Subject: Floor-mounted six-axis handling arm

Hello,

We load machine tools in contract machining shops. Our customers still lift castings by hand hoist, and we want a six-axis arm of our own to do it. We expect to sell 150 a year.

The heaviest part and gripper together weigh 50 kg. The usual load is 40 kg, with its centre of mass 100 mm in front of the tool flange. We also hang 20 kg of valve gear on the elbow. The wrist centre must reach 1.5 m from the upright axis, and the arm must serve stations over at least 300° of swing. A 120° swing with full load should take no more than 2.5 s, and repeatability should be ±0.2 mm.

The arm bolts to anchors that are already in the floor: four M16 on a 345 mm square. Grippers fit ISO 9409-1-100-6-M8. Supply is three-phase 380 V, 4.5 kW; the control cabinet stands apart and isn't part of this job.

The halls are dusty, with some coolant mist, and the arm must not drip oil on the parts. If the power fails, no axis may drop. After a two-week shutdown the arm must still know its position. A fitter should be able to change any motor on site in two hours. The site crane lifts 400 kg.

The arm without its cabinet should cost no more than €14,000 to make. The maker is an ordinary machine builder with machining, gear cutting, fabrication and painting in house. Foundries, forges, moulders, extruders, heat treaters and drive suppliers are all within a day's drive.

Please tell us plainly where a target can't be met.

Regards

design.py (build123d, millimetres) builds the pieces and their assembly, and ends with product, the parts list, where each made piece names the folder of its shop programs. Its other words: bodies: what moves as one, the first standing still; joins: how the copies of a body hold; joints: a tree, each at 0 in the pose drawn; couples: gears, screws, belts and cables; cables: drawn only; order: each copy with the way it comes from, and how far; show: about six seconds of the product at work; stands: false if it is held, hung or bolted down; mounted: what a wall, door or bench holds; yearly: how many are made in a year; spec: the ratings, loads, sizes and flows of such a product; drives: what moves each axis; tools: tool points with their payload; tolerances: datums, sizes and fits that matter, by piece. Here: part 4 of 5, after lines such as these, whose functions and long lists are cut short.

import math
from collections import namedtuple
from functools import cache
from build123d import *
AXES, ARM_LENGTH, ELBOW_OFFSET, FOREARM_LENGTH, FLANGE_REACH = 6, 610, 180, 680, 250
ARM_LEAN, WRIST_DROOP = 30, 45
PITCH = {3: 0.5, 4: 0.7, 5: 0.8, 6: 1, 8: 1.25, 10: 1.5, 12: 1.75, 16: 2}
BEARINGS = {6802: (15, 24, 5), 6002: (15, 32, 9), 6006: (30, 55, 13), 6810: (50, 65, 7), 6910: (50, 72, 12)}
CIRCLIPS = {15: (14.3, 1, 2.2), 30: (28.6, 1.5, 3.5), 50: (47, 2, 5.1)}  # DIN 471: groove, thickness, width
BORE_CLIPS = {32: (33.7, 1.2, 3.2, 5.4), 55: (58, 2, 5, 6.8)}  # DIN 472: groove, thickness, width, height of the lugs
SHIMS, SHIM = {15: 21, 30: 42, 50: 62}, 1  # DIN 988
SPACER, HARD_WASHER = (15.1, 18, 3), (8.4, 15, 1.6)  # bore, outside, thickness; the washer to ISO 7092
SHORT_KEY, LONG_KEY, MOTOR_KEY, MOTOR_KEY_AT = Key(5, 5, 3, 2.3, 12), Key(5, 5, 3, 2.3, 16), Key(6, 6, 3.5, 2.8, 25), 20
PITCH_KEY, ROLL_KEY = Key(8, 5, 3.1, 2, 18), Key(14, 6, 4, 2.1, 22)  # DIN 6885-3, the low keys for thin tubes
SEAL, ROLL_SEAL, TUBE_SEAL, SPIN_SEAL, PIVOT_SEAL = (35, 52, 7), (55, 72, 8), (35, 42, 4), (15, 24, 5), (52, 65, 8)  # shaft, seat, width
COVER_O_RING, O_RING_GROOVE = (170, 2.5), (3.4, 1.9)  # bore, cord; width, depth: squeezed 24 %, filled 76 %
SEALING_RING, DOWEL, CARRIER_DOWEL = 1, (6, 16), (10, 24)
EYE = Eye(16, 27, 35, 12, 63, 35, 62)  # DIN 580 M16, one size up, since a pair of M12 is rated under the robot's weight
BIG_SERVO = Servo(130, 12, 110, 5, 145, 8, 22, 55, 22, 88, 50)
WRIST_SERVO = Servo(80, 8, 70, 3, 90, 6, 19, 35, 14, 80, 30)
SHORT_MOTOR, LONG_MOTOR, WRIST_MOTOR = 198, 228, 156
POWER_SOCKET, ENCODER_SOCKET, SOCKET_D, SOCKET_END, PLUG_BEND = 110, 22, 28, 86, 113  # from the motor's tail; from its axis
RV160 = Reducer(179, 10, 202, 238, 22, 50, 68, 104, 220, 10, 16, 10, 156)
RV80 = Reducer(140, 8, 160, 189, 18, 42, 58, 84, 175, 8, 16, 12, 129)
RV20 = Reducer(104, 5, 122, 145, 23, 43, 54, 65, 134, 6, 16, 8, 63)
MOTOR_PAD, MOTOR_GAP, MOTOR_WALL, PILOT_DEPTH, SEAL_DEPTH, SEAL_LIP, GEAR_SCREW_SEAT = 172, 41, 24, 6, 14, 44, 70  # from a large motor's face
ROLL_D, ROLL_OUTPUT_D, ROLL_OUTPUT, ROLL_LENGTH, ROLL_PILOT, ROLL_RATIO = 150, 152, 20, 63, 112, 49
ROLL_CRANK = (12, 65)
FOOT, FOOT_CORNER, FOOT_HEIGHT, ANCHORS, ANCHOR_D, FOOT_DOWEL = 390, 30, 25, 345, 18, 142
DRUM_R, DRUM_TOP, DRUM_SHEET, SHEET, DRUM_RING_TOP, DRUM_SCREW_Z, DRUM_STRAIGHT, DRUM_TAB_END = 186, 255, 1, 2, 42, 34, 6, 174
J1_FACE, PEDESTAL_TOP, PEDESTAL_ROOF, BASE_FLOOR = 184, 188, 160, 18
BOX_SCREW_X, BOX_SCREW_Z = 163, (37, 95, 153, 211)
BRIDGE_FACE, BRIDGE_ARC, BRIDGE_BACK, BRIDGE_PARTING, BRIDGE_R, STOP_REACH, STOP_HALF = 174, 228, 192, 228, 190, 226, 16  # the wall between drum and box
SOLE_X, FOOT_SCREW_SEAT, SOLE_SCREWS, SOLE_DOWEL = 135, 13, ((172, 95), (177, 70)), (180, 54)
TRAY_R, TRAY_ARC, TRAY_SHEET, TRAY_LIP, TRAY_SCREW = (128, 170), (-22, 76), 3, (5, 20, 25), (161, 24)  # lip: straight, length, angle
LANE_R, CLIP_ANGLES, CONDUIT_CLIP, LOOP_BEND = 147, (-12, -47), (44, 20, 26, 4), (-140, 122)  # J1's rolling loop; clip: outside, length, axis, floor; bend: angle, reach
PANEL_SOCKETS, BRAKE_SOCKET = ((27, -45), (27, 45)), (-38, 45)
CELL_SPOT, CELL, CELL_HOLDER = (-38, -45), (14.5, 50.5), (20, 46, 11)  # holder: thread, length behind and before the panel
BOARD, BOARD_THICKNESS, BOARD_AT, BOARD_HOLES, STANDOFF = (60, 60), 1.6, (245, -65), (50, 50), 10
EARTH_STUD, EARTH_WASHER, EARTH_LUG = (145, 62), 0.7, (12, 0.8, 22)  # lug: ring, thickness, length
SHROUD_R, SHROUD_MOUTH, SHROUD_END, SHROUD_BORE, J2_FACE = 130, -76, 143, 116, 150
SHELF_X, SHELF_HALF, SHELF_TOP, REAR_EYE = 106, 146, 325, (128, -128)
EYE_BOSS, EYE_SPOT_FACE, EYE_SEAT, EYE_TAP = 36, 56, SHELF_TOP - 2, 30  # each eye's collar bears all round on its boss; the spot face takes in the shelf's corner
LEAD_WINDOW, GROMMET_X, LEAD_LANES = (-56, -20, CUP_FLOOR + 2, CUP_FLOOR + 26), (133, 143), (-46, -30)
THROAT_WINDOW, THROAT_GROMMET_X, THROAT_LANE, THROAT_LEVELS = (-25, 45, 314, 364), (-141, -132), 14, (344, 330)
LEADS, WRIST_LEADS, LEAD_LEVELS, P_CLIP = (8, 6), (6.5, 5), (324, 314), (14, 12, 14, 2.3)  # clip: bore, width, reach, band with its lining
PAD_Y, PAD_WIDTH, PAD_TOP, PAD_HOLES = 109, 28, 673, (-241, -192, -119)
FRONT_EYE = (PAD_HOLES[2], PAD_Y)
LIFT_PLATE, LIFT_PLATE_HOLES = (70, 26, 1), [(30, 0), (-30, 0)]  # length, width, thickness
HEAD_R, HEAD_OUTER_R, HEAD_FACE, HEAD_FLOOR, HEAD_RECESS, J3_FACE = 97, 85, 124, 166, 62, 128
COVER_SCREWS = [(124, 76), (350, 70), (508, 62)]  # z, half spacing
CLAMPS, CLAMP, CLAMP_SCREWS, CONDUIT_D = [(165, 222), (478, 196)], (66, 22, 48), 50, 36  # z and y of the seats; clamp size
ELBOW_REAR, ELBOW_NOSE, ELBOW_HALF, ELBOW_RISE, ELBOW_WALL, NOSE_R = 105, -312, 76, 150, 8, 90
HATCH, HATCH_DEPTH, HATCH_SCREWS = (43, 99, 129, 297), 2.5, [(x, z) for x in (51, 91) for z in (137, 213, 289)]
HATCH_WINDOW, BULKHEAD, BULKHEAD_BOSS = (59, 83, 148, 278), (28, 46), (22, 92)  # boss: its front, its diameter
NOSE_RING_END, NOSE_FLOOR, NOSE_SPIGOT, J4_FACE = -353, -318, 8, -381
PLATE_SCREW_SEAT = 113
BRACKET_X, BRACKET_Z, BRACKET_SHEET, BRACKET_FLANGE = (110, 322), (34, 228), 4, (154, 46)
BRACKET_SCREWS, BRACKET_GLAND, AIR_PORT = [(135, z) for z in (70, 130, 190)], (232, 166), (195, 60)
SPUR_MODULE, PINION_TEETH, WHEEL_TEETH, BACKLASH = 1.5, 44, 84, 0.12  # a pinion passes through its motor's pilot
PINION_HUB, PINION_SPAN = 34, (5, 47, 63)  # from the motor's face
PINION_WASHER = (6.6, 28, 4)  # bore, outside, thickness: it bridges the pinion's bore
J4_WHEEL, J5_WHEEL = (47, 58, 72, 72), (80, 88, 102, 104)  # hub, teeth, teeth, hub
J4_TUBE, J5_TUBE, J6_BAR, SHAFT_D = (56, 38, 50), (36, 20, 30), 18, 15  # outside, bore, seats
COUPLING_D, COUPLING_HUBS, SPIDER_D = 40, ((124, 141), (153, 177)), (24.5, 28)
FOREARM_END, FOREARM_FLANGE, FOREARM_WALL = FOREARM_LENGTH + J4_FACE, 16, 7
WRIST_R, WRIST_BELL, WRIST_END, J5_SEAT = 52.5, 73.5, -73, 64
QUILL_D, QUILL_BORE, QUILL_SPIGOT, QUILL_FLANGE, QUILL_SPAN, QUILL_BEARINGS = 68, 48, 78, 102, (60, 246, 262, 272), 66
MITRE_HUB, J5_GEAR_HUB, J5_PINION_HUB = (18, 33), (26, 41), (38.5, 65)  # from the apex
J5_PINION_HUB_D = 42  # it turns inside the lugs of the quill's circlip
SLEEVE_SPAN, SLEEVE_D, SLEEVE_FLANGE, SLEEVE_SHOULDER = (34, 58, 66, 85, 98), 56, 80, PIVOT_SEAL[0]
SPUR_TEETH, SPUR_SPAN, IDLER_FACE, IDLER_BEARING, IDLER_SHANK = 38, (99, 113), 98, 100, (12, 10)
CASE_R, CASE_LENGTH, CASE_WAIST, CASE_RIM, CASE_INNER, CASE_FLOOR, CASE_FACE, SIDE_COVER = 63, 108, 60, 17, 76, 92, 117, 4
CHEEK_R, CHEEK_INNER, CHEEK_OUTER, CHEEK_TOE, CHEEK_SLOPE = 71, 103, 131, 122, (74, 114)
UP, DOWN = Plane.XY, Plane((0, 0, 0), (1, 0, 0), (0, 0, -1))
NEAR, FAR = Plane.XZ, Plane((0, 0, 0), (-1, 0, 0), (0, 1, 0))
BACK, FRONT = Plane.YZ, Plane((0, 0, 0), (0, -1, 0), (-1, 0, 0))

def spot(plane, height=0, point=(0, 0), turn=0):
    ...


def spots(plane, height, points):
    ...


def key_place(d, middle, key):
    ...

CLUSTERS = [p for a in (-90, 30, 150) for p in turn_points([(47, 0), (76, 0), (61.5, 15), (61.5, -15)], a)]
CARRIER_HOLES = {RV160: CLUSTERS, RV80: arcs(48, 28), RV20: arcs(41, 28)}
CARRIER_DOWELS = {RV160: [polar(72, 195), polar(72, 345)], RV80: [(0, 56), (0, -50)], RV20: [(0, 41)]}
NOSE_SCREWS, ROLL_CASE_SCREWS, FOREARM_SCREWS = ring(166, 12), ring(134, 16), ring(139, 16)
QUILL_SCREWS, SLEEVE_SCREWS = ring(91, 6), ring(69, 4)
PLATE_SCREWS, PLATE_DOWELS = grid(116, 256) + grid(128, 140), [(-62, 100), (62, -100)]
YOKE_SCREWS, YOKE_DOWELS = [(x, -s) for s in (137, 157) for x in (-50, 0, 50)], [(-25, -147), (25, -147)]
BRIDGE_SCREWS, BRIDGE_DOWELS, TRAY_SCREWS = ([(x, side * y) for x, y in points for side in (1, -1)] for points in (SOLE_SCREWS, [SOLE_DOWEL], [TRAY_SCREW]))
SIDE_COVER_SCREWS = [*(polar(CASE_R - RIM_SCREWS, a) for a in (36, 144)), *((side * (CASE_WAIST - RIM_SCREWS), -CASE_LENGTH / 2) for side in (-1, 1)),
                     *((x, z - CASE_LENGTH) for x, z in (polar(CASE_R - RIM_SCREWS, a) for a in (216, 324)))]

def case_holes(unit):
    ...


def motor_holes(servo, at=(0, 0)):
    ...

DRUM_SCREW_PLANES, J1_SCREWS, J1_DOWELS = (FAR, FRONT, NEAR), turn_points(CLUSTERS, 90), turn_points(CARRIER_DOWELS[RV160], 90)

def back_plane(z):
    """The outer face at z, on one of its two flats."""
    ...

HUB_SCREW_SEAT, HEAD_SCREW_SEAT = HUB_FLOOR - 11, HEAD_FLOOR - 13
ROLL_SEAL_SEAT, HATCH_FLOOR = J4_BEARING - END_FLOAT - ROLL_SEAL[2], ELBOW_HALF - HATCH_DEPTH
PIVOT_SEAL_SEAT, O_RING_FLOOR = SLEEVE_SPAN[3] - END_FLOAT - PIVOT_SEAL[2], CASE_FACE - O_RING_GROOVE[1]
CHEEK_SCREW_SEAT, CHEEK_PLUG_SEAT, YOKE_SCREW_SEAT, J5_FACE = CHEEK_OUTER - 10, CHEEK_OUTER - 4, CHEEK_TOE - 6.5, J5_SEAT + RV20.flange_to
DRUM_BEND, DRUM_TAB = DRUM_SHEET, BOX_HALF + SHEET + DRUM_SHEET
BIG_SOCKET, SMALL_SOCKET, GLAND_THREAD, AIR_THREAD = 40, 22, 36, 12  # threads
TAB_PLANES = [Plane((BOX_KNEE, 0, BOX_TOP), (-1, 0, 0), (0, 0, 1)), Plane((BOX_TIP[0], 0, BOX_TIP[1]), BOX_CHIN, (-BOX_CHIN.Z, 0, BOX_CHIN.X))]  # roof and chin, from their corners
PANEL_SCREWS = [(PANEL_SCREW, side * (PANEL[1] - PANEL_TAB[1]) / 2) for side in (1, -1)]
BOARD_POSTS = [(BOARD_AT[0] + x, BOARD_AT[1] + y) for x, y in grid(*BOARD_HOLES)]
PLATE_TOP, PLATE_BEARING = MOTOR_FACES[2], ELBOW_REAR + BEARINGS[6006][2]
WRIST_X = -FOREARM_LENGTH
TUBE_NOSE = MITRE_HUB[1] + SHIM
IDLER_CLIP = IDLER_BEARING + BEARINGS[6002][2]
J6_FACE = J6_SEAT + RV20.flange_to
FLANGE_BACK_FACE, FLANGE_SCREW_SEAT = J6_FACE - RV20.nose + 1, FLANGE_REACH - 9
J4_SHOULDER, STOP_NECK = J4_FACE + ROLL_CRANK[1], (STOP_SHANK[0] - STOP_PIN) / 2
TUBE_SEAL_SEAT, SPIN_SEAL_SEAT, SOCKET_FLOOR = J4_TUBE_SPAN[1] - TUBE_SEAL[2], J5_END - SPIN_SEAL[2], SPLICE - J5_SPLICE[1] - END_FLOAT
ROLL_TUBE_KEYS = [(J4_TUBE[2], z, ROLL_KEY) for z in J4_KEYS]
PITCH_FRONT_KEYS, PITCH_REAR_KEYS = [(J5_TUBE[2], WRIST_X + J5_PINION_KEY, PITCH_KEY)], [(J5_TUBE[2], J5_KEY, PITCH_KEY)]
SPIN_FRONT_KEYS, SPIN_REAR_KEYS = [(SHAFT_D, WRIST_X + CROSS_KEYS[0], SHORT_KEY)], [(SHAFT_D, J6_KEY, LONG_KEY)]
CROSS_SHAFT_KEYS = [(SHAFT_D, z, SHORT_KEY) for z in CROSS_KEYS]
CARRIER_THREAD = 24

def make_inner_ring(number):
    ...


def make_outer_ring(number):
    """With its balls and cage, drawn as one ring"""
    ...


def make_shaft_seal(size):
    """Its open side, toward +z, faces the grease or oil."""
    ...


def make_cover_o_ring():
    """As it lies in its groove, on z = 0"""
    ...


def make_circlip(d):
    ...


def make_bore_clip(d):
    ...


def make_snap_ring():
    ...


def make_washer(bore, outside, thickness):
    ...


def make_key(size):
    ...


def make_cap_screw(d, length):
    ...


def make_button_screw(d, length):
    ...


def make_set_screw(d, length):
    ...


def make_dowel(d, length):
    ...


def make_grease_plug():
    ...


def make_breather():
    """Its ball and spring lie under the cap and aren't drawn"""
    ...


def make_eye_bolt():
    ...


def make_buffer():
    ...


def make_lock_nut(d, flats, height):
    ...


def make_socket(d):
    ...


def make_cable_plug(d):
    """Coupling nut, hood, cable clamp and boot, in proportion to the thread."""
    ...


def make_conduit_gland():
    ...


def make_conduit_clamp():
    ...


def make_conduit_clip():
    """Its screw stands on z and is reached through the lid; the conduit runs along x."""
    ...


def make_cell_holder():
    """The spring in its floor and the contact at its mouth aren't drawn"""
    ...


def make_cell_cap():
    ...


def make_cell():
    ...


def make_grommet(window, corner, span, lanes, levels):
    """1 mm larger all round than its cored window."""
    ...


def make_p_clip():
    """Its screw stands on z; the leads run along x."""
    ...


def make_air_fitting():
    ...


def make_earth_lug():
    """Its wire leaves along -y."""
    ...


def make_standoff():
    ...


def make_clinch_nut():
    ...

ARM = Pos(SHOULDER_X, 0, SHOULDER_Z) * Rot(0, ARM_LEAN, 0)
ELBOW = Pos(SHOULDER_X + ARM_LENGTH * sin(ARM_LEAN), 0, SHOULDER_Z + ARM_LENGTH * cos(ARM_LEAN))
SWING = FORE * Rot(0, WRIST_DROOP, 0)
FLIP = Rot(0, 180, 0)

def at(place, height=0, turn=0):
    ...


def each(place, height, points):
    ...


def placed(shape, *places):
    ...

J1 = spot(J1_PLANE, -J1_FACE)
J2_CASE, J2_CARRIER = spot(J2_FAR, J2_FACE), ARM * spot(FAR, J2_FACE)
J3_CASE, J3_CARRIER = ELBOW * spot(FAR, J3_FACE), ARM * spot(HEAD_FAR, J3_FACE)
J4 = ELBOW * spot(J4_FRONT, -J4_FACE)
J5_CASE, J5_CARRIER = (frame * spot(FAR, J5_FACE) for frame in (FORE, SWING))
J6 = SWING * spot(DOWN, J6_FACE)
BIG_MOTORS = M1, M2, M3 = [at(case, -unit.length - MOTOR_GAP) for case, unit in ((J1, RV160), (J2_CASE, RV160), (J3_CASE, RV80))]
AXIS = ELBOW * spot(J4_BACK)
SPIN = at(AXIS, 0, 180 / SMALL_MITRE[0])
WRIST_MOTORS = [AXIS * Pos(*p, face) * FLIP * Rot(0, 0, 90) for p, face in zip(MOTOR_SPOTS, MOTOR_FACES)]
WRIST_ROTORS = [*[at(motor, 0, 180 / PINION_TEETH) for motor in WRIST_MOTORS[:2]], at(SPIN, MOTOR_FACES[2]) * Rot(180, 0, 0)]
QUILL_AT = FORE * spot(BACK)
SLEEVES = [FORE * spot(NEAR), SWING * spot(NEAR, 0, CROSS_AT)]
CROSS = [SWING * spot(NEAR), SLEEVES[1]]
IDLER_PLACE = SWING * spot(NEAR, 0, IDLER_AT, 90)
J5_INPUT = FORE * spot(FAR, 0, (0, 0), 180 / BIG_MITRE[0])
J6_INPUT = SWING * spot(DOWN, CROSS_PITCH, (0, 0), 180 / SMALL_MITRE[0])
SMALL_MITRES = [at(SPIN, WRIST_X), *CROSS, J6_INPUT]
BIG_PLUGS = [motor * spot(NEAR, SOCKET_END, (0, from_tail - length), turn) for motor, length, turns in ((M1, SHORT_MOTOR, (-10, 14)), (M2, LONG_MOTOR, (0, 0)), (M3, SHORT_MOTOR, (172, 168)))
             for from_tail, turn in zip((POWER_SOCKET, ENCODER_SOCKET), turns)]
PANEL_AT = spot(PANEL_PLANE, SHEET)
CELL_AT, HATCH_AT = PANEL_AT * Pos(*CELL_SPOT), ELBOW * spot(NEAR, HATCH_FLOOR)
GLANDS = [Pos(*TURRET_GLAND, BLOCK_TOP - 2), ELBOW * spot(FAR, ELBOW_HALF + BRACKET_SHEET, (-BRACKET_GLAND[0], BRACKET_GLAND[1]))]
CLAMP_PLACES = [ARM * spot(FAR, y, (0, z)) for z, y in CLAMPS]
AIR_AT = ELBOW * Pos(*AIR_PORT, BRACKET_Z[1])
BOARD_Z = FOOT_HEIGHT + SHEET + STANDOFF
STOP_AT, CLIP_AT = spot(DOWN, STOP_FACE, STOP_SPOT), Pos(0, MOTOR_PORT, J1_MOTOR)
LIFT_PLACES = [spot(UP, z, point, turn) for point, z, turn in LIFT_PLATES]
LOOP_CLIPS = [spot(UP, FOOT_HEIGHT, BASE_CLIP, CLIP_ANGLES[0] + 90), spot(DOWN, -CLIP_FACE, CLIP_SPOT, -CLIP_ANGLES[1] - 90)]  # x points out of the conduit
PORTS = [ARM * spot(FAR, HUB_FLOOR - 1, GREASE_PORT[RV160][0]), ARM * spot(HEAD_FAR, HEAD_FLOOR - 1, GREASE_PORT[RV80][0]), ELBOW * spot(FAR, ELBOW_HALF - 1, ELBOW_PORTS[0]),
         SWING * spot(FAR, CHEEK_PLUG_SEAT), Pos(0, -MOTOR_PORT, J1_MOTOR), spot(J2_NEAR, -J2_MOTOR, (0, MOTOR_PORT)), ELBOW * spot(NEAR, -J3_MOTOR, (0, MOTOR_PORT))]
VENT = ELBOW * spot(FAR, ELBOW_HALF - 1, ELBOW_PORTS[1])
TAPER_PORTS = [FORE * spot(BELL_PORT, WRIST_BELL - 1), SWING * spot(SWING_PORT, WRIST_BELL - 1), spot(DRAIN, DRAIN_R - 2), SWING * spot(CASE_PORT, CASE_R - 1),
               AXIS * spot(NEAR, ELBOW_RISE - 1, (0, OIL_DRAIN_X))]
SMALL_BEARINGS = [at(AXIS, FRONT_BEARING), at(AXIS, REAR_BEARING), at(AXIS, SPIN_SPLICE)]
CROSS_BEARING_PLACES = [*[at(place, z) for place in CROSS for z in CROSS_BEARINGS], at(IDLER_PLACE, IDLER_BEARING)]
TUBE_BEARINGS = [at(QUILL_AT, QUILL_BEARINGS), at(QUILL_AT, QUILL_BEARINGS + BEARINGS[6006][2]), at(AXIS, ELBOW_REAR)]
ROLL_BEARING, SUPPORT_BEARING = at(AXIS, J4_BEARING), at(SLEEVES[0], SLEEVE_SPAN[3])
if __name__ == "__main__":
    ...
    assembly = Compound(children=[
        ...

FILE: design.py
        *placed(make_inner_ring(6002), *CROSS_BEARING_PLACES),  # Bearing 6002 inner ring
        *placed(make_outer_ring(6002), *CROSS_BEARING_PLACES),  # Bearing 6002 outer ring
        *placed(make_inner_ring(6006), *TUBE_BEARINGS),  # Bearing 6006 inner ring
        *placed(make_outer_ring(6006), *TUBE_BEARINGS),  # Bearing 6006 outer ring
        ROLL_BEARING * make_inner_ring(6910),  # Bearing 6910 inner ring-1
        ROLL_BEARING * make_outer_ring(6910),  # Bearing 6910 outer ring-1
        SUPPORT_BEARING * make_inner_ring(6810),  # Bearing 6810 inner ring-1
        SUPPORT_BEARING * make_outer_ring(6810),  # Bearing 6810 outer ring-1
        *placed(make_shaft_seal(SEAL), *[at(motor, SEAL_DEPTH - SEAL[2]) for motor in BIG_MOTORS], at(QUILL_AT, QUILL_SPAN[3]) * FLIP),  # Shaft seal
        at(AXIS, ROLL_SEAL_SEAT) * make_shaft_seal(ROLL_SEAL),  # Roll seal-1
        at(AXIS, TUBE_SEAL_SEAT) * make_shaft_seal(TUBE_SEAL),  # Tube seal-1
        at(AXIS, SPIN_SEAL_SEAT) * make_shaft_seal(SPIN_SEAL),  # Spin seal-1
        at(SLEEVES[0], PIVOT_SEAL_SEAT) * make_shaft_seal(PIVOT_SEAL),  # Pivot seal-1
        SWING * spot(NEAR, O_RING_FLOOR) * make_cover_o_ring(),  # Cover O-ring-1
        *placed(make_key(MOTOR_KEY), *[rotor * key_place(servo.shaft, MOTOR_KEY_AT, MOTOR_KEY) for rotors, servo in ((BIG_MOTORS, BIG_SERVO), (WRIST_ROTORS, WRIST_SERVO)) for rotor in rotors]),  # Motor key
        *placed(make_key(ROLL_KEY), *[AXIS * key_place(*key) for key in ROLL_TUBE_KEYS]),  # Roll key
        *placed(make_key(PITCH_KEY), *[AXIS * key_place(*key) for key in PITCH_FRONT_KEYS + PITCH_REAR_KEYS]),  # Pitch key
        SPIN * key_place(*SPIN_REAR_KEYS[0]) * make_key(LONG_KEY),  # Long key-1
        *placed(make_key(SHORT_KEY), *[p * key_place(*key) for places, key in zip((SMALL_MITRES, CROSS), CROSS_SHAFT_KEYS) for p in places], J5_INPUT * key_place(SHAFT_D, sum(J5_GEAR_HUB) / 2, SHORT_KEY)),  # Short key
        *placed(make_circlip(15), *[at(p, MITRE_HUB[0]) * FLIP for p in SMALL_MITRES], *[at(p, SPUR_SPAN[1]) for p in CROSS], at(J5_INPUT, J5_GEAR_HUB[0]) * FLIP, at(IDLER_PLACE, IDLER_CLIP)),  # Circlip 15
        *placed(make_circlip(30), at(QUILL_AT, J5_PINION_HUB[0]) * FLIP, at(AXIS, PLATE_BEARING)),  # Circlip 30
        *placed(make_circlip(50), at(SUPPORT_BEARING, BEARINGS[6810][2]), at(J4, -ROLL_CRANK[0]), at(AXIS, J4_WHEEL[3])),  # Circlip 50
        at(IDLER_PLACE, IDLER_CLIP) * make_bore_clip(32),  # Bore circlip 32-1
        at(QUILL_AT, QUILL_BEARINGS) * FLIP * make_bore_clip(55),  # Bore circlip 55-1
        SMALL_BEARINGS[0] * FLIP * make_snap_ring(),  # Snap ring-1
        at(SPIN, WRIST_X + TUBE_NOSE) * make_washer(*SPACER),  # Bearing spacer-1
        *placed(make_washer(15.1, SHIMS[15], SHIM), *[at(p, MITRE_HUB[1]) for p in SMALL_MITRES[:3]], *[at(p, SLEEVE_SPAN[4]) for p in CROSS]),  # Shim 15
        *placed(make_washer(30.1, SHIMS[30], SHIM), at(QUILL_AT, J5_PINION_HUB[1]), at(AXIS, J5_WHEEL[3])),  # Shim 30
        at(AXIS, BULKHEAD[1]) * make_washer(50.1, SHIMS[50], SHIM),  # Shim 50-1
        *placed(make_washer(*PINION_WASHER), *[at(rotor, PINION_SPAN[2]) for rotor in WRIST_ROTORS[:2]]),  # Pinion washer

        *placed(make_cap_screw(10, 45), *each(J1, -RV160.flange_from, case_holes(RV160)), *each(J2_CASE, -RV160.flange_from, case_holes(RV160))),  # Main case screw
        *placed(make_cap_screw(10, 40), *each(J1, J1_FACE - PEDESTAL_ROOF - 3, CLUSTERS), *each(J2_CARRIER, HUB_SCREW_SEAT - J2_FACE, CLUSTERS)),  # Main carrier screw
        *placed(make_cap_screw(8, 40), *each(J3_CASE, -RV80.flange_from, case_holes(RV80))),  # Elbow case screw
        *placed(make_cap_screw(12, 45), *each(J3_CARRIER, HEAD_SCREW_SEAT - J3_FACE, CARRIER_HOLES[RV80])),  # Elbow carrier screw
        *placed(make_cap_screw(6, 55), *each(J4, J4_FACE - NOSE_RING_END, NOSE_SCREWS)),  # Nose screw
        *placed(make_cap_screw(6, 25), *each(AXIS, ELBOW_NOSE + NOSE_SPIGOT, ROLL_CASE_SCREWS)),  # Roll case screw
        *placed(make_cap_screw(6, 30), *each(J4, FOREARM_FLANGE, FOREARM_SCREWS)),  # Forearm screw
        *placed(make_cap_screw(6, 35), *each(J5_CASE, -RV20.flange_from, case_holes(RV20)), *each(J6, -RV20.flange_from, case_holes(RV20))),  # Wrist case screw
        *placed(make_cap_screw(8, 30), *each(SWING * spot(FAR), CHEEK_SCREW_SEAT + HARD_WASHER[2], CARRIER_HOLES[RV20])),  # Cheek screw
        *placed(make_washer(*HARD_WASHER), *each(SWING * spot(FAR), CHEEK_SCREW_SEAT, CARRIER_HOLES[RV20])),  # Cheek washer
        *placed(make_cap_screw(8, 30), *each(J6, FLANGE_SCREW_SEAT - J6_FACE, CARRIER_HOLES[RV20])),  # Flange screw
        *placed(make_cap_screw(6, 25), *each(SWING * spot(FAR), YOKE_SCREW_SEAT, YOKE_SCREWS)),  # Yoke screw
        *placed(make_cap_screw(8, 25), *[p for motor in BIG_MOTORS for p in each(motor * FLIP, BIG_SERVO.flange, motor_holes(BIG_SERVO))]),  # Motor screw
        *placed(make_cap_screw(6, 16), *[p for motor in WRIST_MOTORS for p in each(motor * FLIP, WRIST_SERVO.flange, motor_holes(WRIST_SERVO))]),  # Wrist motor screw
        *placed(make_cap_screw(6, 30), *[at(motor, GEAR_SCREW_SEAT + SEALING_RING) for motor in BIG_MOTORS]),  # Input gear screw
        *placed(make_washer(6.7, 11, SEALING_RING), *[at(motor, GEAR_SCREW_SEAT) for motor in BIG_MOTORS]),  # Bonded seal
        *placed(make_cap_screw(6, 45), *[at(rotor, PINION_SPAN[2] + PINION_WASHER[2]) for rotor in WRIST_ROTORS[:2]]),  # Pinion screw
        *placed(make_cap_screw(6, 20), *each(AXIS, PLATE_SCREW_SEAT, PLATE_SCREWS)),  # Plate screw
        *placed(make_cap_screw(5, 20), *each(QUILL_AT, QUILL_SPAN[3], QUILL_SCREWS)),  # Quill screw
        *placed(make_cap_screw(5, 16), *[p for place in SLEEVES for p in each(place, SLEEVE_SPAN[2], SLEEVE_SCREWS)]),  # Sleeve screw
        *placed(make_cap_screw(12, 35), *spots(DOWN, -FOOT_SCREW_SEAT, BRIDGE_SCREWS)),  # Bridge screw
        *placed(make_button_screw(5, 10), *spots(UP, BRIDGE_PARTING + TRAY_SHEET, TRAY_SCREWS)),  # Tray screw
        *placed(make_cap_screw(6, 12), *each(ELBOW * spot(FAR), ELBOW_HALF + BRACKET_SHEET, [(-x, z) for x, z in BRACKET_SCREWS])),  # Bracket screw
        *placed(make_cap_screw(6, 50), *[p for place in CLAMP_PLACES for p in each(place, CLAMP[2] - 8, [(CLAMP_SCREWS / 2, 0), (-CLAMP_SCREWS / 2, 0)])]),  # Clamp screw
        *placed(make_cap_screw(3, 6), *spots(UP, BOARD_Z + BOARD_THICKNESS, BOARD_POSTS)),  # Board screw
        *placed(make_button_screw(5, 10), *[spot(plane, DRUM_R + DRUM_SHEET, (0, DRUM_SCREW_Z)) for plane in DRUM_SCREW_PLANES]),  # Drum screw
        *placed(make_button_screw(5, 12), *[spot(plane, DRUM_TAB, (way * BOX_SCREW_X, z)) for plane, way in ((NEAR, 1), (FAR, -1)) for z in BOX_SCREW_Z]),  # Box screw
        *placed(make_button_screw(5, 10), *[ARM * spot(back_plane(z), SHEET, (x, 0)) for z, half in COVER_SCREWS for x in (half, -half)]),  # Arm cover screw
        *placed(make_button_screw(4, 6), *[p for plane in TAB_PLANES for p in spots(plane, SHEET, PANEL_SCREWS)]),  # Panel screw
        *placed(make_button_screw(4, 6), *[p for place in LIFT_PLACES for p in each(place, LIFT_PLATE[2], LIFT_PLATE_HOLES)]),  # Lifting plate screw

        *placed(make_clinch_nut(), *[p * FLIP for plane in TAB_PLANES for p in spots(plane, -SHEET, PANEL_SCREWS)]),  # Clinch nut
        *placed(make_button_screw(4, 8), *each(HATCH_AT, SHEET, HATCH_SCREWS)),  # Elbow cover screw
        *placed(make_button_screw(4, 12), *each(SWING * spot(NEAR), CASE_FACE + SIDE_COVER, SIDE_COVER_SCREWS)),  # Side cover screw
        *placed(make_dowel(*DOWEL), *each(AXIS, ELBOW_REAR - 9, PLATE_DOWELS), *each(SWING * spot(FAR), CHEEK_INNER - 9, YOKE_DOWELS), *spots(UP, FOOT_HEIGHT - 9, BRIDGE_DOWELS), *[p for face in (J6, J5_CARRIER) for p in each(face, -DOWEL[1] / 2, CARRIER_DOWELS[RV20])]),  # Dowel
        *placed(make_dowel(*CARRIER_DOWEL), *[p for face, unit in ((J1, RV160), (J2_CARRIER, RV160), (J3_CARRIER, RV80)) for p in each(face, -CARRIER_DOWEL[1] / 2, CARRIER_DOWELS[unit])]),  # Carrier dowel
        *placed(make_grease_plug(), *[at(port, SEALING_RING) for port in PORTS]),  # Grease plug
        *placed(make_washer(10.2, 14, SEALING_RING), *PORTS, VENT),  # Sealing ring
        at(VENT, SEALING_RING) * make_breather(),  # Breather-1
        *placed(make_set_screw(8, 8), *TAPER_PORTS),  # Taper plug
        *placed(make_set_screw(5, 10), *[SPIN * spot(FRONT, bore / 2 + 10, (0, sum(span) / 2)) for bore, span in zip((SHAFT_D, WRIST_SERVO.shaft), COUPLING_HUBS)]),  # Coupling screw
        *placed(make_eye_bolt(), Pos(*FRONT_EYE, PAD_TOP), Pos(*REAR_EYE, EYE_SEAT)),  # Eye bolt
        at(STOP_AT, STOP_NECK) * make_buffer(),  # Buffer-1
        Pos(*EARTH_STUD, FOOT_HEIGHT) * make_washer(6.4, 11, EARTH_WASHER),  # Earth washer-1
        Pos(*EARTH_STUD, FOOT_HEIGHT + EARTH_WASHER) * make_earth_lug(),  # Earth lug-1
        Pos(*EARTH_STUD, FOOT_HEIGHT + EARTH_WASHER + EARTH_LUG[1]) * make_cap_screw(6, 12),  # Earth screw-1
        *placed(make_standoff(), *spots(UP, FOOT_HEIGHT, BOARD_POSTS)),  # Standoff
        *placed(make_socket(BIG_SOCKET), *each(PANEL_AT, 0, PANEL_SOCKETS)),  # Large socket
        *placed(make_lock_nut(BIG_SOCKET, 46, 5), *each(PANEL_AT, -SHEET - 5, PANEL_SOCKETS)),  # Large socket nut
        *placed(make_cable_plug(BIG_SOCKET), *each(PANEL_AT, 4, PANEL_SOCKETS)),  # Large plug
        PANEL_AT * Pos(*BRAKE_SOCKET) * make_socket(SMALL_SOCKET),  # Small socket-1
        PANEL_AT * Pos(*BRAKE_SOCKET, -SHEET - 2.5) * make_lock_nut(SMALL_SOCKET, 26, 2.5),  # Small socket nut-1
        PANEL_AT * Pos(*BRAKE_SOCKET, 4) * make_cable_plug(SMALL_SOCKET),  # Small plug-1
        CELL_AT * make_cell_holder(),  # Cell holder-1
        at(CELL_AT, -SHEET - 3) * make_lock_nut(CELL_HOLDER[0], 24, 3),  # Cell holder nut-1
        at(CELL_AT, CELL_HOLDER[2] - CELL[1]) * make_cell(),  # Cell-1
        CELL_AT * make_cell_cap(),  # Cell cap-1
        *placed(make_conduit_gland(), *GLANDS),  # Conduit gland
        at(GLANDS[1], -BRACKET_SHEET - 4) * make_lock_nut(GLAND_THREAD, 41, 4),  # Gland nut-1
        *placed(make_conduit_clamp(), *CLAMP_PLACES),  # Conduit clamp
        *placed(make_conduit_clip(), *LOOP_CLIPS),  # Conduit clip
        *placed(make_button_screw(5, 12), *[at(clip, CONDUIT_CLIP[3]) for clip in LOOP_CLIPS]),  # Conduit clip screw
        spot(BACK) * make_grommet(LEAD_WINDOW, 8, GROMMET_X, LEAD_LANES, LEAD_LEVELS),  # Lead grommet-1
        spot(BACK) * make_grommet(THROAT_WINDOW, 12, THROAT_GROMMET_X, [THROAT_LANE], THROAT_LEVELS),  # Throat grommet-1
        CLIP_AT * make_p_clip(),  # P-clip-1
        at(CLIP_AT, 1.6) * make_button_screw(5, 10),  # Clip screw-1
        AIR_AT * make_air_fitting(),  # Air fitting-1
        at(AIR_AT, -BRACKET_SHEET - 2.5) * make_lock_nut(AIR_THREAD, 15, 2.5),  # Air fitting nut-1
    ])


# ================================================================ the product
TEAL, GREY, BLACK, STEEL = "#0b8494 paint", "#3a3c44 paint", "#1c1d21 paint", "ground steel"
IRON, CAST_ALU, ALU, GEAR_STEEL, TOUGH_STEEL = "ductile iron", "aluminium A356", "aluminium 6061-T6", "case-hardening steel 16MnCr5", "alloy steel 42CrMo4"


def made(material, finish, *names):
    return {name: {"folder": name.lower().replace(" ", "_"), "material": material, "finish": finish} for name in names}


def bought(name, finish, grams=None, material="steel C45", threads=()):
    return {"bought": name, "finish": finish, "material": material, **({"grams": grams} if grams else {}), **({"threads": list(threads)} if threads else {})}


def thread(d, z0, z1, point=(0, 0), pitch=None, male=False, plane=UP):
    ends = [list(plane.from_local_coords((*point, z))) for z in (z0, z1)]
    return {"male": male, "d": d, "pitch": pitch or PITCH[d], "from": ends[0], "to": ends[1]}


def reducer(name, sold_as, unit, grams, drive):
    threads = [thread(unit.carrier_screw, 0, -CARRIER_THREAD, p) for p in CARRIER_HOLES[unit]]
    return {f"{name} case": bought(sold_as, TEAL if unit is RV20 else STEEL, 0.38 * grams), f"{name} carrier": bought(sold_as, STEEL, 0.59 * grams, threads=threads),
            f"{name} O-ring": bought(sold_as, "black rubber", 4, "rubber NBR"), f"{name} {drive}": bought(sold_as, STEEL, 0.03 * grams, GEAR_STEEL)}


def servo(name, sold_as, size, length, grams):
    def socket(from_tail):
        return [thread(SOCKET_D, SOCKET_END - 14, SOCKET_END, (0, from_tail - length), 1.5, True, NEAR)] if size is BIG_SERVO else []

    return {f"{name} frame": bought(sold_as, BLACK if size is BIG_SERVO else GREY, 0.52 * grams, ALU, socket(POWER_SOCKET)), f"{name} cap": bought(sold_as, GREY, 0.1 * grams, ALU, socket(ENCODER_SOCKET)),
            f"{name} rotor": bought(sold_as, STEEL, 0.25 * grams, threads=[thread(6, size.shaft_length, size.shaft_length - 19)]),
            f"{name} brake": bought(sold_as, "zinc steel", 0.12 * grams), f"{name} encoder": bought(sold_as, "green plastic", 0.01 * grams, "PC")}


def bearing(number, grams):
    name = f"BEARING {number}" if number in (6802, 6002) else f"ball bearing {number}, open, " + " x ".join(map(str, BEARINGS[number]))
    return {f"Bearing {number} {part} ring": bought(name, STEEL, share * grams, "bearing steel 100Cr6") for part, share in (("inner", 0.3), ("outer", 0.7))}


def connector(name, d, use, nut, grams):
    pitch = 1.5 if d > 30 else 1
    return {f"{name} socket": bought(f"circular panel socket M{d}, keyed, {use}", "zinc steel", grams, "zinc", [thread(d, *span, pitch=pitch, male=True) for span in ((-12, 0), (3, 19))]),
            f"{name} socket nut": bought(f"hex lock nut M{d}x{pitch}", "zinc steel", None, "brass C360", [thread(d, 0, nut, pitch=pitch)]),
            f"{name} plug": bought(f"circular cable plug M{d}, keyed, {use}", "aluminium", 1.6 * grams, "zinc", [thread(d, 0, 15, pitch=pitch)])}


SPRINGY = {"flexible": True}
COUPLING = "backlash-free jaw coupling 40 x 53, bores 15 and 19 with keyways, 17 N m"
ROLL_REDUCER = "hollow cycloidal reducer size 27, 49 to 1, 265 N m, 660 at peak, bore 50 with keyway DIN 6885-3, with main bearings and seals, greased for life"
CELL_BOX = "panel-mount holder for one AA cell, M20x1, screw cap, solder tags"
# Socket screws are class 12.9 and go in with thread locker; in or on aluminium they are tightened as class 8.8 (M6 9 kN, M8 16 kN).
# The cheek's six M8 stand on hardened washers and take 24 kN: friction of 0.10 holds 590 N m, and the dowel more, against 481 from J5's brake.
# The reducers of J1 to J3 run in grease. The elbow's gear room holds gear oil ISO VG 68 up to its level plug, with the forearm level; a breather keeps it under 0.1 bar.
# The forearm and the swinging body turn over, so they have no breather: they are filled two fifths with semi-fluid grease NLGI 00, and their air rises 0.2 bar at 70 C.
# The reducers of J5 and J6 come packed with that grease, and the spin shaft's three bearings are shielded and greased for life.
# Metal faces that close such a room get flange sealant, which isn't drawn
SCREWS = {
    "Main case screw": "ISO4762 M10x45", "Elbow case screw": "ISO4762 M8x40", "Roll case screw": "ISO4762 M6x25", "Flange screw": "ISO4762 M8x30", "Input gear screw": "ISO4762 M6x30", "Pinion screw": "ISO4762 M6x45",
    "Plate screw": "ISO4762 M6x20", "Wrist motor screw": "ISO4762 M6x16", "Quill screw": "ISO4762 M5x20", "Sleeve screw": "ISO4762 M5x16", "Clamp screw": "ISO4762 M6x50",
    "Bridge screw": "ISO4762 M12x35", "Coupling screw": "ISO4026 M5x10"}
BRIGHT_SCREWS = {"Motor screw": "ISO4762 M8x25", "Board screw": "ISO4762 M3x6", "Earth screw": "ISO4762 M6x12", "Drum screw": "ISO7380 M5x10", "Box screw": "ISO7380 M5x12", "Panel screw": "ISO7380 M4x6",
                 "Clip screw": "ISO7380 M5x10", "Conduit clip screw": "ISO7380 M5x12", "Tray screw": "ISO7380 M5x10", "Dowel": "ISO2338 6x16", "Carrier dowel": "ISO2338 10x24",
                 "Lifting plate screw": "ISO7380 M4x6", "Clinch nut": "CLINCH M4", "Standoff": "STANDOFF M3x12"}
PAINTED_SCREWS = {
    "Nose screw": "ISO4762 M6x55", "Forearm screw": "ISO4762 M6x30", "Wrist case screw": "ISO4762 M6x35", "Cheek screw": "ISO4762 M8x30", "Yoke screw": "ISO4762 M6x25",
    "Main carrier screw": "ISO4762 M10x40", "Elbow carrier screw": "ISO4762 M12x45", "Bracket screw": "ISO4762 M6x12", "Arm cover screw": "ISO7380 M5x10", "Side cover screw": "ISO7380 M4x12",
    "Elbow cover screw": "ISO7380 M4x8"}
PIECES = {
    **made(IRON, TEAL, "Base", "Turret", "Lower arm", "Stop bridge"), **made(CAST_ALU, TEAL, "Elbow housing", "Forearm", "Swing body", "Cheek"),
    **made("steel DC01", "#2c2d33 paint", "Drum guard"), **made("steel DC01", TEAL, "Box wrap", "Box side", "Connector panel"),
    **made("aluminium 5052-H32", "aluminium", "Lifting plate"), **made("aluminium 5052-H32", TEAL, "Arm cover", "Side cover", "Elbow cover"), **made("mild steel S235", TEAL, "Cable bracket"), **made("mild steel S235", "zinc steel", "Cable tray"),
    **made(ALU, GREY, "Motor plate"), **made(ALU, TEAL, "Nose ring"), **made(ALU, "aluminium", "Quill"), **made("FR4", "green plastic", "Battery board"),
    **made(TOUGH_STEEL, "bright steel", "Pinion", "Roll wheel", "Pitch wheel", "Spur gear", "Idler gear"), **made(TOUGH_STEEL, "blackened steel", "Stop pin"), **made("steel C45", "blackened steel", "Tool flange"),
    **made("steel C45", "bright steel", "Roll tube", "Pitch front tube", "Pitch rear tube", "Spin front shaft", "Spin rear shaft", "Cross sleeve", "Cross shaft", "Idler pin"),

    **reducer("Main reducer", "two-stage cycloidal reducer size 160, 156 to 1, 1600 N m at 15 rpm, 4000 at peak, with main bearings and seals", RV160, 22100, "input gear"),
    **reducer("Elbow reducer", "two-stage cycloidal reducer size 80, 129 to 1, 784 N m, 1960 at peak, with main bearings and seals", RV80, 9300, "input gear"),
    **reducer("Pitch reducer", "compact cycloidal reducer size 20, 63 to 1, 167 N m, 412 at peak, long input shaft, with main bearings and seals", RV20, 4700, "crank"),
    **reducer("Flange reducer", "compact cycloidal reducer size 20, 63 to 1, 167 N m, 412 at peak, with main bearings and seals", RV20, 4700, "crank"),
    "Roll reducer case": bought(ROLL_REDUCER, "#55565c paint", 2100, threads=[thread(6, -ROLL_LENGTH, 14 - ROLL_LENGTH, p) for p in ROLL_CASE_SCREWS]),
    "Roll reducer carrier": bought(ROLL_REDUCER, "#55565c paint", 4200, threads=[thread(6, 0, -15, p) for p in FOREARM_SCREWS]), "Roll reducer crank": bought(ROLL_REDUCER, STEEL, 650, GEAR_STEEL),
    **servo("Short servo", "AC servo motor 130 frame, 380 V 1.3 kW, 8.3 N m at 1500 rpm, 3000 rpm at most, with 24 V brake of 12 N m, thermal protector and absolute encoder", BIG_SERVO, SHORT_MOTOR, 9000),
    **servo("Long servo", "AC servo motor 130 frame, 380 V 2.3 kW, 15 N m at 1500 rpm, 2000 rpm at most, with 24 V brake of 20 N m, thermal protector and absolute encoder", BIG_SERVO, LONG_MOTOR, 11500),
    **servo("Wrist servo", "AC servo motor 80 frame, 380 V 1 kW, 3.2 N m at 3000 rpm, 5000 rpm at most, with shaft seal, 24 V brake of 4 N m, thermal protector and absolute encoder", WRIST_SERVO, WRIST_MOTOR, 3700),
    "Elbow plug": bought("keyed elbow plug MS3108 with crimp contacts and cable clamp, 500 V 23 A", GREY, 130, "zinc", [thread(SOCKET_D, -12, 0, pitch=1.5)]),
    "Wrist plug": bought("keyed low-profile servo plug with latch, 500 V 10 A", "#3a3c44 plastic", 10, "PBT-GF30 V0"),

    "Small mitre gear": bought("hardened mitre gear module 2, 24 teeth, bore 15 with keyway", STEEL, 130, GEAR_STEEL),
    "Tube mitre gear": bought(f"hardened mitre gear module 2, 36 teeth, hub {J5_PINION_HUB_D}, bore 30 with keyway DIN 6885-3", STEEL, 380, GEAR_STEEL),
    "Crank mitre gear": bought("hardened mitre gear module 2, 36 teeth, bore 15 with keyway", STEEL, 320, GEAR_STEEL),
    **{f"Coupling {side} hub": bought(COUPLING, "aluminium", 65, ALU, [thread(5, bore / 2, COUPLING_D / 2, (0, sum(span) / 2), plane=FRONT)])
       for side, bore, span in zip(("shaft", "motor"), (SHAFT_D, WRIST_SERVO.shaft), COUPLING_HUBS)}, "Coupling spider": bought(COUPLING, "red plastic", 8, "TPU"),
    **bearing(6802, 7), **bearing(6002, 30), **bearing(6006, 116), **bearing(6910, 133), **bearing(6810, 52),
    **{name: bought(f"rotary shaft seal {bore} x {outside} x {width}, {kind}", "black rubber", grams, "rubber " + kind[-3:]) for name, (bore, outside, width), kind, grams in (
        ("Shaft seal", SEAL, "type A, NBR", 18), ("Roll seal", ROLL_SEAL, "type A, FKM", 32), ("Tube seal", TUBE_SEAL, "slim type, FKM", 4), ("Spin seal", SPIN_SEAL, "with two lips, NBR", 3),
        ("Pivot seal", PIVOT_SEAL, "with dust lip, NBR", 20))},
    "Cover O-ring": bought(f"O-ring {COVER_O_RING[0]} x {COVER_O_RING[1]}, NBR 70", "black rubber", 3.3, "rubber NBR"),
    **{name: bought(f"parallel key DIN6885{'-3' * (key.height < key.width)} A {key.width} x {key.height} x {key.length}, steel C45", "bright steel")
       for name, key in (("Motor key", MOTOR_KEY), ("Roll key", ROLL_KEY), ("Pitch key", PITCH_KEY), ("Long key", LONG_KEY), ("Short key", SHORT_KEY))},
    **{f"Circlip {d}": bought(f"shaft circlip DIN 471 {d} x {t}, groove {floor} x {t + 0.1:g}", "blackened spring steel", None, "spring steel") | SPRINGY for d, (floor, t, _) in CIRCLIPS.items()},
    **{f"Bore circlip {d}": bought(f"bore circlip DIN 472 {d} x {t}, groove {floor} x {t + 0.1:g}", "blackened spring steel", None, "spring steel") | SPRINGY for d, (floor, t, *_) in BORE_CLIPS.items()},
    **{f"Shim {d}": bought(f"shim ring DIN 988 {d} x {outside} x {SHIM}", "bright steel") for d, outside in SHIMS.items()},
    "Snap ring": bought("snap ring SB 24 for a bore, 1 thick, groove 24.5 x 1.1", "blackened spring steel", None, "spring steel") | SPRINGY,
    "Bearing spacer": bought("ground spacer ring for a bearing's inner ring, 15 x 18 x 3", "bright steel"),
    "Pinion washer": bought("shaft end washer {} x {} x {}".format(*PINION_WASHER), "zinc steel"), "Cheek washer": bought("hardened washer ISO 7092 8.4 x 15 x 1.6, 300 HV", TEAL),
    **{name: {"bought": size, "finish": finish} for group, finish in ((SCREWS, "blackened steel"), (BRIGHT_SCREWS, "zinc steel"), (PAINTED_SCREWS, TEAL)) for name, size in group.items()},
    "Grease plug": bought("screw plug DIN908 M10x1, steel, hexagon socket 5", "brass", 7, "mild steel S235", [thread(10, -8, 0, pitch=1, male=True)]),
    "Sealing ring": bought("flat sealing ring DIN 7603 10 x 14 x 1, copper, for M10", "copper", 0.64, "copper"), "Bonded seal": bought("bonded seal M6, 6.7 x 11 x 1, nitrile, 400 bar", "zinc steel", 0.4),
    "Breather": bought("spring-loaded breather valve M10x1, opens at 0.1 bar", "brass", 14, "brass C360", [thread(10, -8, 0, pitch=1, male=True)]),
    "Taper plug": bought("taper screw plug DIN 906 M8x1", "blackened steel", 3, threads=[thread(8, -8, 0, pitch=1, male=True)]),
    "Eye bolt": bought("eye bolt DIN580 M16, 700 kg, steel C15E, zinc-plated", "zinc steel", 273, "forged steel C15E", [thread(EYE.thread, -EYE.shank, 0, male=True)]),
    "Buffer": bought("polyurethane buffer sleeve 32 x 24 for a 22 pin, 90 Shore A", "#d9d2a8 plastic", 12, "TPU"),
    "Earth washer": bought("serrated lock washer DIN 6798 A 6.4", "zinc steel", None, "spring steel"), "Earth lug": bought("crimp ring terminal M6, 6 mm2, tinned", "tin", 2, "copper"),
    "Conduit clip": bought("conduit clip with lid and holding rib for 36 mm corrugated conduit, for M5", "black plastic", 14, "PA6"),
    "Cell holder": bought(CELL_BOX, "black plastic", 12, "PA6-GF30 V0", [thread(CELL_HOLDER[0], *span, pitch=1, male=True) for span in ((-10, 0), (3, CELL_HOLDER[2]))]),
    "Cell cap": bought(CELL_BOX, "black plastic", 4, "PA6-GF30 V0", [thread(CELL_HOLDER[0], 4, CELL_HOLDER[2], pitch=1)]),
    "Cell holder nut": bought("hex lock nut M20x1, 24 across flats, 3 high", "zinc steel", None, "brass C360", [thread(CELL_HOLDER[0], 0, 3, pitch=1)]),
    "Cell": bought("primary cell ER14505, size AA, 3.6 V 2400 mAh", "white plastic", 18),
    "Lead grommet": bought("slit grommet block 38 x 26 x 10 for four leads", "black rubber", 10, "rubber NBR"),
    "Throat grommet": bought("slit grommet block 72 x 52 x 9 for two leads", "black rubber", 38, "rubber NBR"), "P-clip": bought("rubber-lined cable clip DIN 3016, 14 x 12, for M5", "zinc steel", 8),
    **connector("Large", BIG_SOCKET, "37 poles, 500 V 16 A, 25 A for seconds, key set in one of four places, earth contact bonded to the shell", 5, 150), **connector("Small", SMALL_SOCKET, "12 poles, 60 V 5 A", 2.5, 40),
    "Conduit gland": bought("conduit gland M36x1.5 for 36 mm corrugated conduit", "black plastic", 35, "PA6", [thread(GLAND_THREAD, -11, 0, pitch=1.5, male=True)]),
    "Gland nut": bought("hex lock nut M36x1.5", "zinc steel", None, "brass C360", [thread(GLAND_THREAD, 0, 4, pitch=1.5)]),
    "Conduit clamp": bought("two-piece conduit clamp for 36 mm conduit", "#3a3c44 plastic", 50, "PA6-GF30"),
    # The air set is an option: the user's own hoses go on both ends of this fitting.
    "Air fitting": bought("bulkhead air fitting M12x1 for the tool's hose, 10 bar", "zinc steel", 45, "brass C360", [thread(AIR_THREAD, -14, 0, pitch=1, male=True)]),
    "Air fitting nut": bought("hex lock nut M12x1, 15 across flats, 2.5 high", "zinc steel", None, "brass C360", [thread(AIR_THREAD, 0, 2.5, pitch=1)]),
}


def some(name, *numbers):
    return [f"{name}-{n}" for n in numbers]


def one(*names):
    return [f"{name}-1" for name in names]


def batch(name, count, which=1):
    """The first, second, ... set of so many copies."""
    return some(name, *range((which - 1) * count + 1, which * count + 1))


def plugs(*numbers):
    return some("Sealing ring", *numbers) + some("Grease plug", *numbers)


def stator(name, n):
    return [f"{name} {part}-{n}" for part in ("frame", "cap", "brake", "encoder")]


def inner(number, *copies):
    return some(f"Bearing {number} inner ring", *copies)


def outer(number, *copies):
    return some(f"Bearing {number} outer ring", *copies)


SERVOS = [("Short servo", 1), ("Long servo", 1), ("Short servo", 2), ("Wrist servo", 1), ("Wrist servo", 2), ("Wrist servo", 3)]
ROTORS = [f"{name} rotor-{n}" for name, n in SERVOS]
INPUT_GEARS = [*some("Main reducer input gear", 1, 2), "Elbow reducer input gear-1"]


def big_drive(k):
    """What stands still round the motor of axis k."""
    return [*stator(*SERVOS[k - 1]), *batch("Motor screw", 4, k), *batch("Elbow plug", 2, k), f"Shaft seal-{k}"]


def cross_shaft(k):
    return [f"Cross shaft-{k}", f"Spur gear-{k}", f"Small mitre gear-{k + 1}", *some("Short key", k + 1, k + 4), *some("Circlip 15", k + 1, k + 4), *some("Shim 15", k + 1, k + 3), *inner(6002, 2 * k - 1, 2 * k)]


def cross_sleeve(k):
    return [f"Cross sleeve-{k}", *outer(6002, 2 * k - 1, 2 * k), *batch("Sleeve screw", 4, k)]


BODIES = {
    "base": ["Base-1"],
    "turret": [*one("Turret", "Stop pin", "Buffer", "Conduit gland", "Lead grommet", "Throat grommet", "P-clip", "Clip screw"), "Conduit clip-2", "Conduit clip screw-2", *plugs(5, 6), *batch("Lifting plate", 2), *batch("Lifting plate screw", 4),
               *batch("Eye bolt", 2), *batch("Main reducer case", 2), *batch("Main reducer O-ring", 2), *batch("Main case screw", 32), *big_drive(1), *big_drive(2)],
    "lower arm": [*one("Lower arm", "Arm cover", "Elbow reducer carrier"), "Main reducer carrier-2", *batch("Main carrier screw", 12, 2), *batch("Elbow carrier screw", 6), *batch("Arm cover screw", 6),
                  *batch("Conduit clamp", 2), *batch("Clamp screw", 4), *some("Carrier dowel", 3, 4, 5, 6), *plugs(1, 2)],
    "elbow": [*one("Elbow housing", "Elbow cover", "Roll seal", "Motor plate", "Cable bracket", "Nose ring", "Elbow reducer case", "Elbow reducer O-ring", "Roll reducer case", "Gland nut", "Air fitting", "Air fitting nut"),
              *big_drive(3), *[c for motor in SERVOS[3:] for c in stator(*motor)], *batch("Wrist plug", 6), *batch("Wrist motor screw", 12), *batch("Elbow case screw", 16), *batch("Nose screw", 12),
              *batch("Roll case screw", len(ROLL_CASE_SCREWS)), *batch("Plate screw", 8), *batch("Bracket screw", 3), *batch("Dowel", 2), *batch("Elbow cover screw", 6), *outer(6910, 1), *outer(6006, 3), "Conduit gland-2",
              *plugs(3, 7), "Sealing ring-8", "Breather-1", "Taper plug-5"],
    "forearm": [*one("Forearm", "Quill", "Roll reducer carrier", "Pitch reducer case", "Pitch reducer O-ring", "Bore circlip 55", "Circlip 50"), *batch("Forearm screw", 16), *batch("Quill screw", 6),
                *batch("Wrist case screw", 16), *cross_sleeve(1), *outer(6006, 1, 2), *inner(6810, 1), "Shaft seal-4", "Taper plug-1"],
    "swing": [*one("Swing body", "Cheek", "Side cover", "Cover O-ring", "Pivot seal", "Idler pin", "Pitch reducer carrier", "Flange reducer case", "Flange reducer O-ring"), *batch("Wrist case screw", 16, 2), *batch("Cheek screw", 6),
              *batch("Cheek washer", 6), *batch("Yoke screw", 6), *batch("Side cover screw", 6), *some("Dowel", 3, 4, 8), *cross_sleeve(2), *outer(6810, 1), *inner(6002, 5), "Circlip 15-8", *plugs(4), *some("Taper plug", 2, 4)],
    "flange": [*one("Tool flange", "Flange reducer carrier"), *batch("Flange screw", 6), "Dowel-7"],
    **{f"J{k} rotor": [ROTORS[k - 1], INPUT_GEARS[k - 1], f"Motor key-{k}", f"Bonded seal-{k}", f"Input gear screw-{k}"] for k in (1, 2, 3)},
    **{f"J{k + 3} rotor": [ROTORS[k + 2], f"Pinion-{k}", f"Motor key-{k + 3}", f"Pinion screw-{k}", f"Pinion washer-{k}"] for k in (1, 2)},
    "roll tube": [*one("Roll tube", "Roll wheel", "Roll reducer crank", "Shim 50", "Tube seal"), *batch("Roll key", 2), *some("Circlip 50", 2, 3), *inner(6910, 1)],
    "pitch tube": [*one("Pitch front tube", "Pitch rear tube", "Pitch wheel", "Tube mitre gear", "Spin seal", "Snap ring"), *batch("Pitch key", 2), *batch("Circlip 30", 2), *batch("Shim 30", 2), *inner(6006, 1, 2, 3), *outer(6802, 1, 2, 3)],
    "pitch crank": [*one("Pitch reducer crank", "Crank mitre gear"), "Short key-7", "Circlip 15-7"],
    "spin shaft": [*one("Spin front shaft", "Spin rear shaft", "Bearing spacer", "Coupling shaft hub", "Coupling motor hub", "Coupling spider", "Small mitre gear", "Short key", "Circlip 15", "Shim 15"),
                   *batch("Coupling screw", 2), ROTORS[5], "Motor key-6", "Long key-1", *inner(6802, 1, 2, 3)],
    "first cross shaft": cross_shaft(1), "second cross shaft": cross_shaft(2),
    "idler": [*one("Idler gear", "Bore circlip 32"), *outer(6002, 5)],
    "flange crank": ["Flange reducer crank-1", "Small mitre gear-4", "Short key-4", "Circlip 15-4"],
}


def way(place, sign=1):
    return [round(v, 6) for v in Plane(place).z_dir * sign]


def hinge(name, on, moves, place, limits=None, sign=1):
    return {"name": name, "type": "hinge", "on": on, "moves": moves, "at": list(place.position), "axis": way(place, sign), **({"range": limits} if limits else {})}


# The ranges are the controller's limits; J1's stop pin meets the bridge just beyond them, at 171 degrees.
# J2, J3 and J5 count forward and down. From upright, J2 goes 90 back and 160 forward; from square, J3 goes 90 up and 84 down.
JOINTS = [
    hinge("J1", "base", "turret", J1, [-170, 170], -1), hinge("J2", "turret", "lower arm", J2_CASE, [ARM_LEAN - 90, ARM_LEAN + 160], -1),
    hinge("J3", "lower arm", "elbow", J3_CASE, [-90 - ARM_LEAN, 84 - ARM_LEAN], -1), hinge("J4", "elbow", "forearm", J4, [-360, 360], -1),
    hinge("J5", "forearm", "swing", J5_CASE, [-125 - WRIST_DROOP, 125 - WRIST_DROOP], -1), hinge("J6", "swing", "flange", J6, [-360, 360]),
    hinge("J1 motor", "turret", "J1 rotor", M1), hinge("J2 motor", "turret", "J2 rotor", M2), hinge("J3 motor", "elbow", "J3 rotor", M3),
    hinge("roll tube", "elbow", "roll tube", ROLL_BEARING), hinge("J4 motor", "elbow", "J4 rotor", WRIST_MOTORS[0], sign=-1),
    hinge("pitch crank", "forearm", "pitch crank", at(J5_INPUT, J5_SEAT)), hinge("pitch tube", "forearm", "pitch tube", TUBE_BEARINGS[1]), hinge("J5 motor", "elbow", "J5 rotor", WRIST_MOTORS[1], sign=-1),
    hinge("flange crank", "swing", "flange crank", at(J6_INPUT, 60)), hinge("second cross shaft", "swing", "second cross shaft", CROSS_BEARING_PLACES[2]),
    hinge("idler", "swing", "idler", CROSS_BEARING_PLACES[4]), hinge("first cross shaft", "forearm", "first cross shaft", CROSS_BEARING_PLACES[0]),
    hinge("J6 motor", "elbow", "spin shaft", WRIST_MOTORS[2], sign=-1),
]
FIRST_STAGE = WHEEL_TEETH / PINION_TEETH


def couple(follows, drive, ratio, *between, unit=False):
    return {"follows": follows, "drive": drive, "ratio": ratio, "between": list(between), **({"unit": True} if unit else {})}


# The wrist is a differential: J4 also turns the J5 and J6 motors, and J5 the J6 motor. A couple has one driver, so each train follows only its own axis
COUPLES = [
    couple("J1 motor", "J1", RV160.ratio, INPUT_GEARS[0], "Main reducer carrier-1", unit=True), couple("J2 motor", "J2", -RV160.ratio, INPUT_GEARS[1], "Main reducer carrier-2", unit=True),
    couple("J3 motor", "J3", RV80.ratio, INPUT_GEARS[2], "Elbow reducer carrier-1", unit=True),
    couple("roll tube", "J4", -ROLL_RATIO, *one("Roll reducer crank", "Roll reducer carrier"), unit=True), couple("J4 motor", "roll tube", -FIRST_STAGE, *one("Pinion", "Roll wheel")),
    couple("pitch crank", "J5", RV20.ratio, *one("Pitch reducer crank", "Pitch reducer carrier"), unit=True), couple("pitch tube", "pitch crank", -1, *one("Tube mitre gear", "Crank mitre gear")),
    couple("J5 motor", "pitch tube", -FIRST_STAGE, "Pinion-2", "Pitch wheel-1"),
    couple("flange crank", "J6", -RV20.ratio, *one("Flange reducer crank", "Flange reducer carrier"), unit=True), couple("second cross shaft", "flange crank", -1, *some("Small mitre gear", 3, 4)),
    couple("idler", "second cross shaft", -1, "Idler gear-1", "Spur gear-2"), couple("first cross shaft", "idler", -1, *one("Spur gear", "Idler gear")),
    couple("J6 motor", "first cross shaft", -1, *some("Small mitre gear", 1, 2)),
]

# Motor torque x ratio x efficiency, held to what the reducer bears; the size 160's 1600 N m at 15 rpm make 1725 at the 11.7 rpm of J1 and J2.
# Load diagram, from J5's 167 N m less the wrist's own 22: the load's centre may lie 45 mm off the flange with 50 kg, 120 mm with 40 kg, 195 mm with 33 kg and 340 mm with 25 kg.
# It holds while J5 turns at 15 rpm in the mean of a cycle; a cycle that keeps it at its top speed of 37 rpm leaves 127 N m, or 40 kg at 15 mm.
# At full reach J2 bears the 50 kg alone; the 20 kg on the elbow are for a reach shorter by 150 mm, or come off the payload as 11 kg.
EFFICIENCY, OVERLOAD, SPEEDS = 0.85, 3, (70, 70, 138, 300, 223, 333)
MOTOR_TORQUES = {"Short servo": 8.3, "Long servo": 15, "Wrist servo": 3.2}
RATIOS = (RV160.ratio, RV160.ratio, RV80.ratio, ROLL_RATIO * FIRST_STAGE, RV20.ratio * FIRST_STAGE, RV20.ratio)
REDUCERS_BEAR = ((1725, 4000), (1725, 4000), (784, 1960), (265, 660), (167, 412), (167, 412))


def drive(k):
    (name, n), (rated, peak) = SERVOS[k], REDUCERS_BEAR[k]
    torque = int(MOTOR_TORQUES[name] * RATIOS[k] * EFFICIENCY)
    return {"joint": f"J{k + 1}", "by": [f"{name} frame-{n}", ROTORS[k]], "rated": min(torque, rated), "peak": min(OVERLOAD * torque, peak), "speed": SPEEDS[k], "brake": True,
            **({"with": f"J{k}"} if k > 3 else {})}  # the J6 motor turns with J4 as well


DRIVES = [drive(k) for k in range(AXES)]

JOINS = [
    *[[*pair, "weld"] for pair in (one("Box wrap", "Box side"), ["Box wrap-1", "Box side-2"])],  # TIG, outside corners
    *[[*pair, "press"] for pair in (
        one("Pitch front tube", "Pitch rear tube"), one("Spin front shaft", "Spin rear shaft"), one("Idler pin", "Swing body"),
        one("Stop pin", "Turret"), one("Buffer", "Stop pin"), one("Lead grommet", "Turret"), one("Throat grommet", "Turret"),
        *[(copy, "Box wrap-1") for copy in batch("Clinch nut", 4) + batch("Standoff", 4)],
        *zip(batch("Shaft seal", 4), one("Turret", "Turret", "Elbow housing", "Quill")),
        *zip(one("Roll seal", "Tube seal", "Spin seal", "Pivot seal"), one("Elbow housing", "Roll tube", "Pitch rear tube", "Swing body")),
        *zip(batch("Dowel", 8), one(*2 * ["Elbow housing"], *2 * ["Swing body"], *2 * ["Base"], "Tool flange", "Pitch reducer carrier")),
        *zip(batch("Carrier dowel", 6), some("Main reducer carrier", 1, 1, 2, 2) + some("Elbow reducer carrier", 1, 1)),
        *zip(inner(6802, 1, 2, 3), one("Spin front shaft", "Spin rear shaft", "Spin rear shaft")), one("Bearing 6802 outer ring", "Pitch front tube"),
        *zip(outer(6002, 1, 2, 3, 4), some("Cross sleeve", 1, 1, 2, 2)),
        *zip(batch("Wrist plug", 6), [f"Wrist servo {part}-{n}" for n in (1, 2, 3) for part in ("frame", "cap")]))],  # these plugs are latched on their sockets
]


# ---------------------------------------------------------------- order of assembly
def put(copies, place=None, travel=60, sign=1):
    """A step: the copies come in along the place's z, or against it."""
    step = {"put": [copies] if isinstance(copies, str) else list(copies)}
    return {**step, "from": way(place, sign), "travel": travel} if place is not None else step


def group(name, *steps):
    return {"group": name, "steps": list(steps)}


def key_in(copy, place, travel=12):
    return put(copy, place * spot(BACK), travel)


def clip_on(copy):
    return {"put": [copy], "in_place": "opened"}


def rings(number, n):
    return inner(number, n) + outer(number, n)


def whole_servo(k):
    return [*stator(*SERVOS[k - 1]), ROTORS[k - 1]]


def plug_in(n, travel):
    return [put(copy, PORTS[n - 1], travel) for copy in plugs(n)]


def mount_motor(k):
    motor = BIG_MOTORS[k - 1]
    return [put(f"Shaft seal-{k}", motor, 220, -1),
            group(f"J{k} motor", put(whole_servo(k)), key_in(f"Motor key-{k}", motor), put(INPUT_GEARS[k - 1], motor, 70), put(f"Bonded seal-{k}", motor, 80), put(f"Input gear screw-{k}", motor, 110)),
            *plug_in(k + 4, 400), put(f"@J{k} motor", motor, 500, -1), put(batch("Motor screw", 4, k), motor, 400, -1), *[put(f"Elbow plug-{n}", BIG_PLUGS[n - 1], 14) for n in (2 * k - 1, 2 * k)]]


def fit_mitre(n, place, shim=True):
    return [*([put(f"Shim 15-{n}", place, 30, -1)] if shim else []), key_in(f"Short key-{n}", place), put(f"Small mitre gear-{n}", place, 30, -1), clip_on(f"Circlip 15-{n}")]


def cartridge(k):
    place = CROSS[k - 1]
    return group(f"cartridge {k}", put(f"Cross sleeve-{k}"), put(rings(6002, 2 * k - 1), place, 20, -1), put(f"Cross shaft-{k}", place, 90), put(rings(6002, 2 * k), place, 40),
                 *fit_mitre(k + 1, place), put(f"Shim 15-{k + 3}", place, 30), key_in(f"Short key-{k + 4}", place))


def unit_parts(name, n, *more):
    return [f"{name} {part}-{n}" for part in ("case", "carrier", *more)]


def fit_reducer(k, name, n, face, travel):
    """Its dowels are pressed in on the bench, with the back of the carrier on the anvil."""
    return [group(f"J{k} reducer", put(unit_parts(name, n, "O-ring")), put(batch("Carrier dowel", 2, k), face, 20)), put(f"@J{k} reducer", face, travel)]


TOP, SIDE = Pos(), spot(FAR)
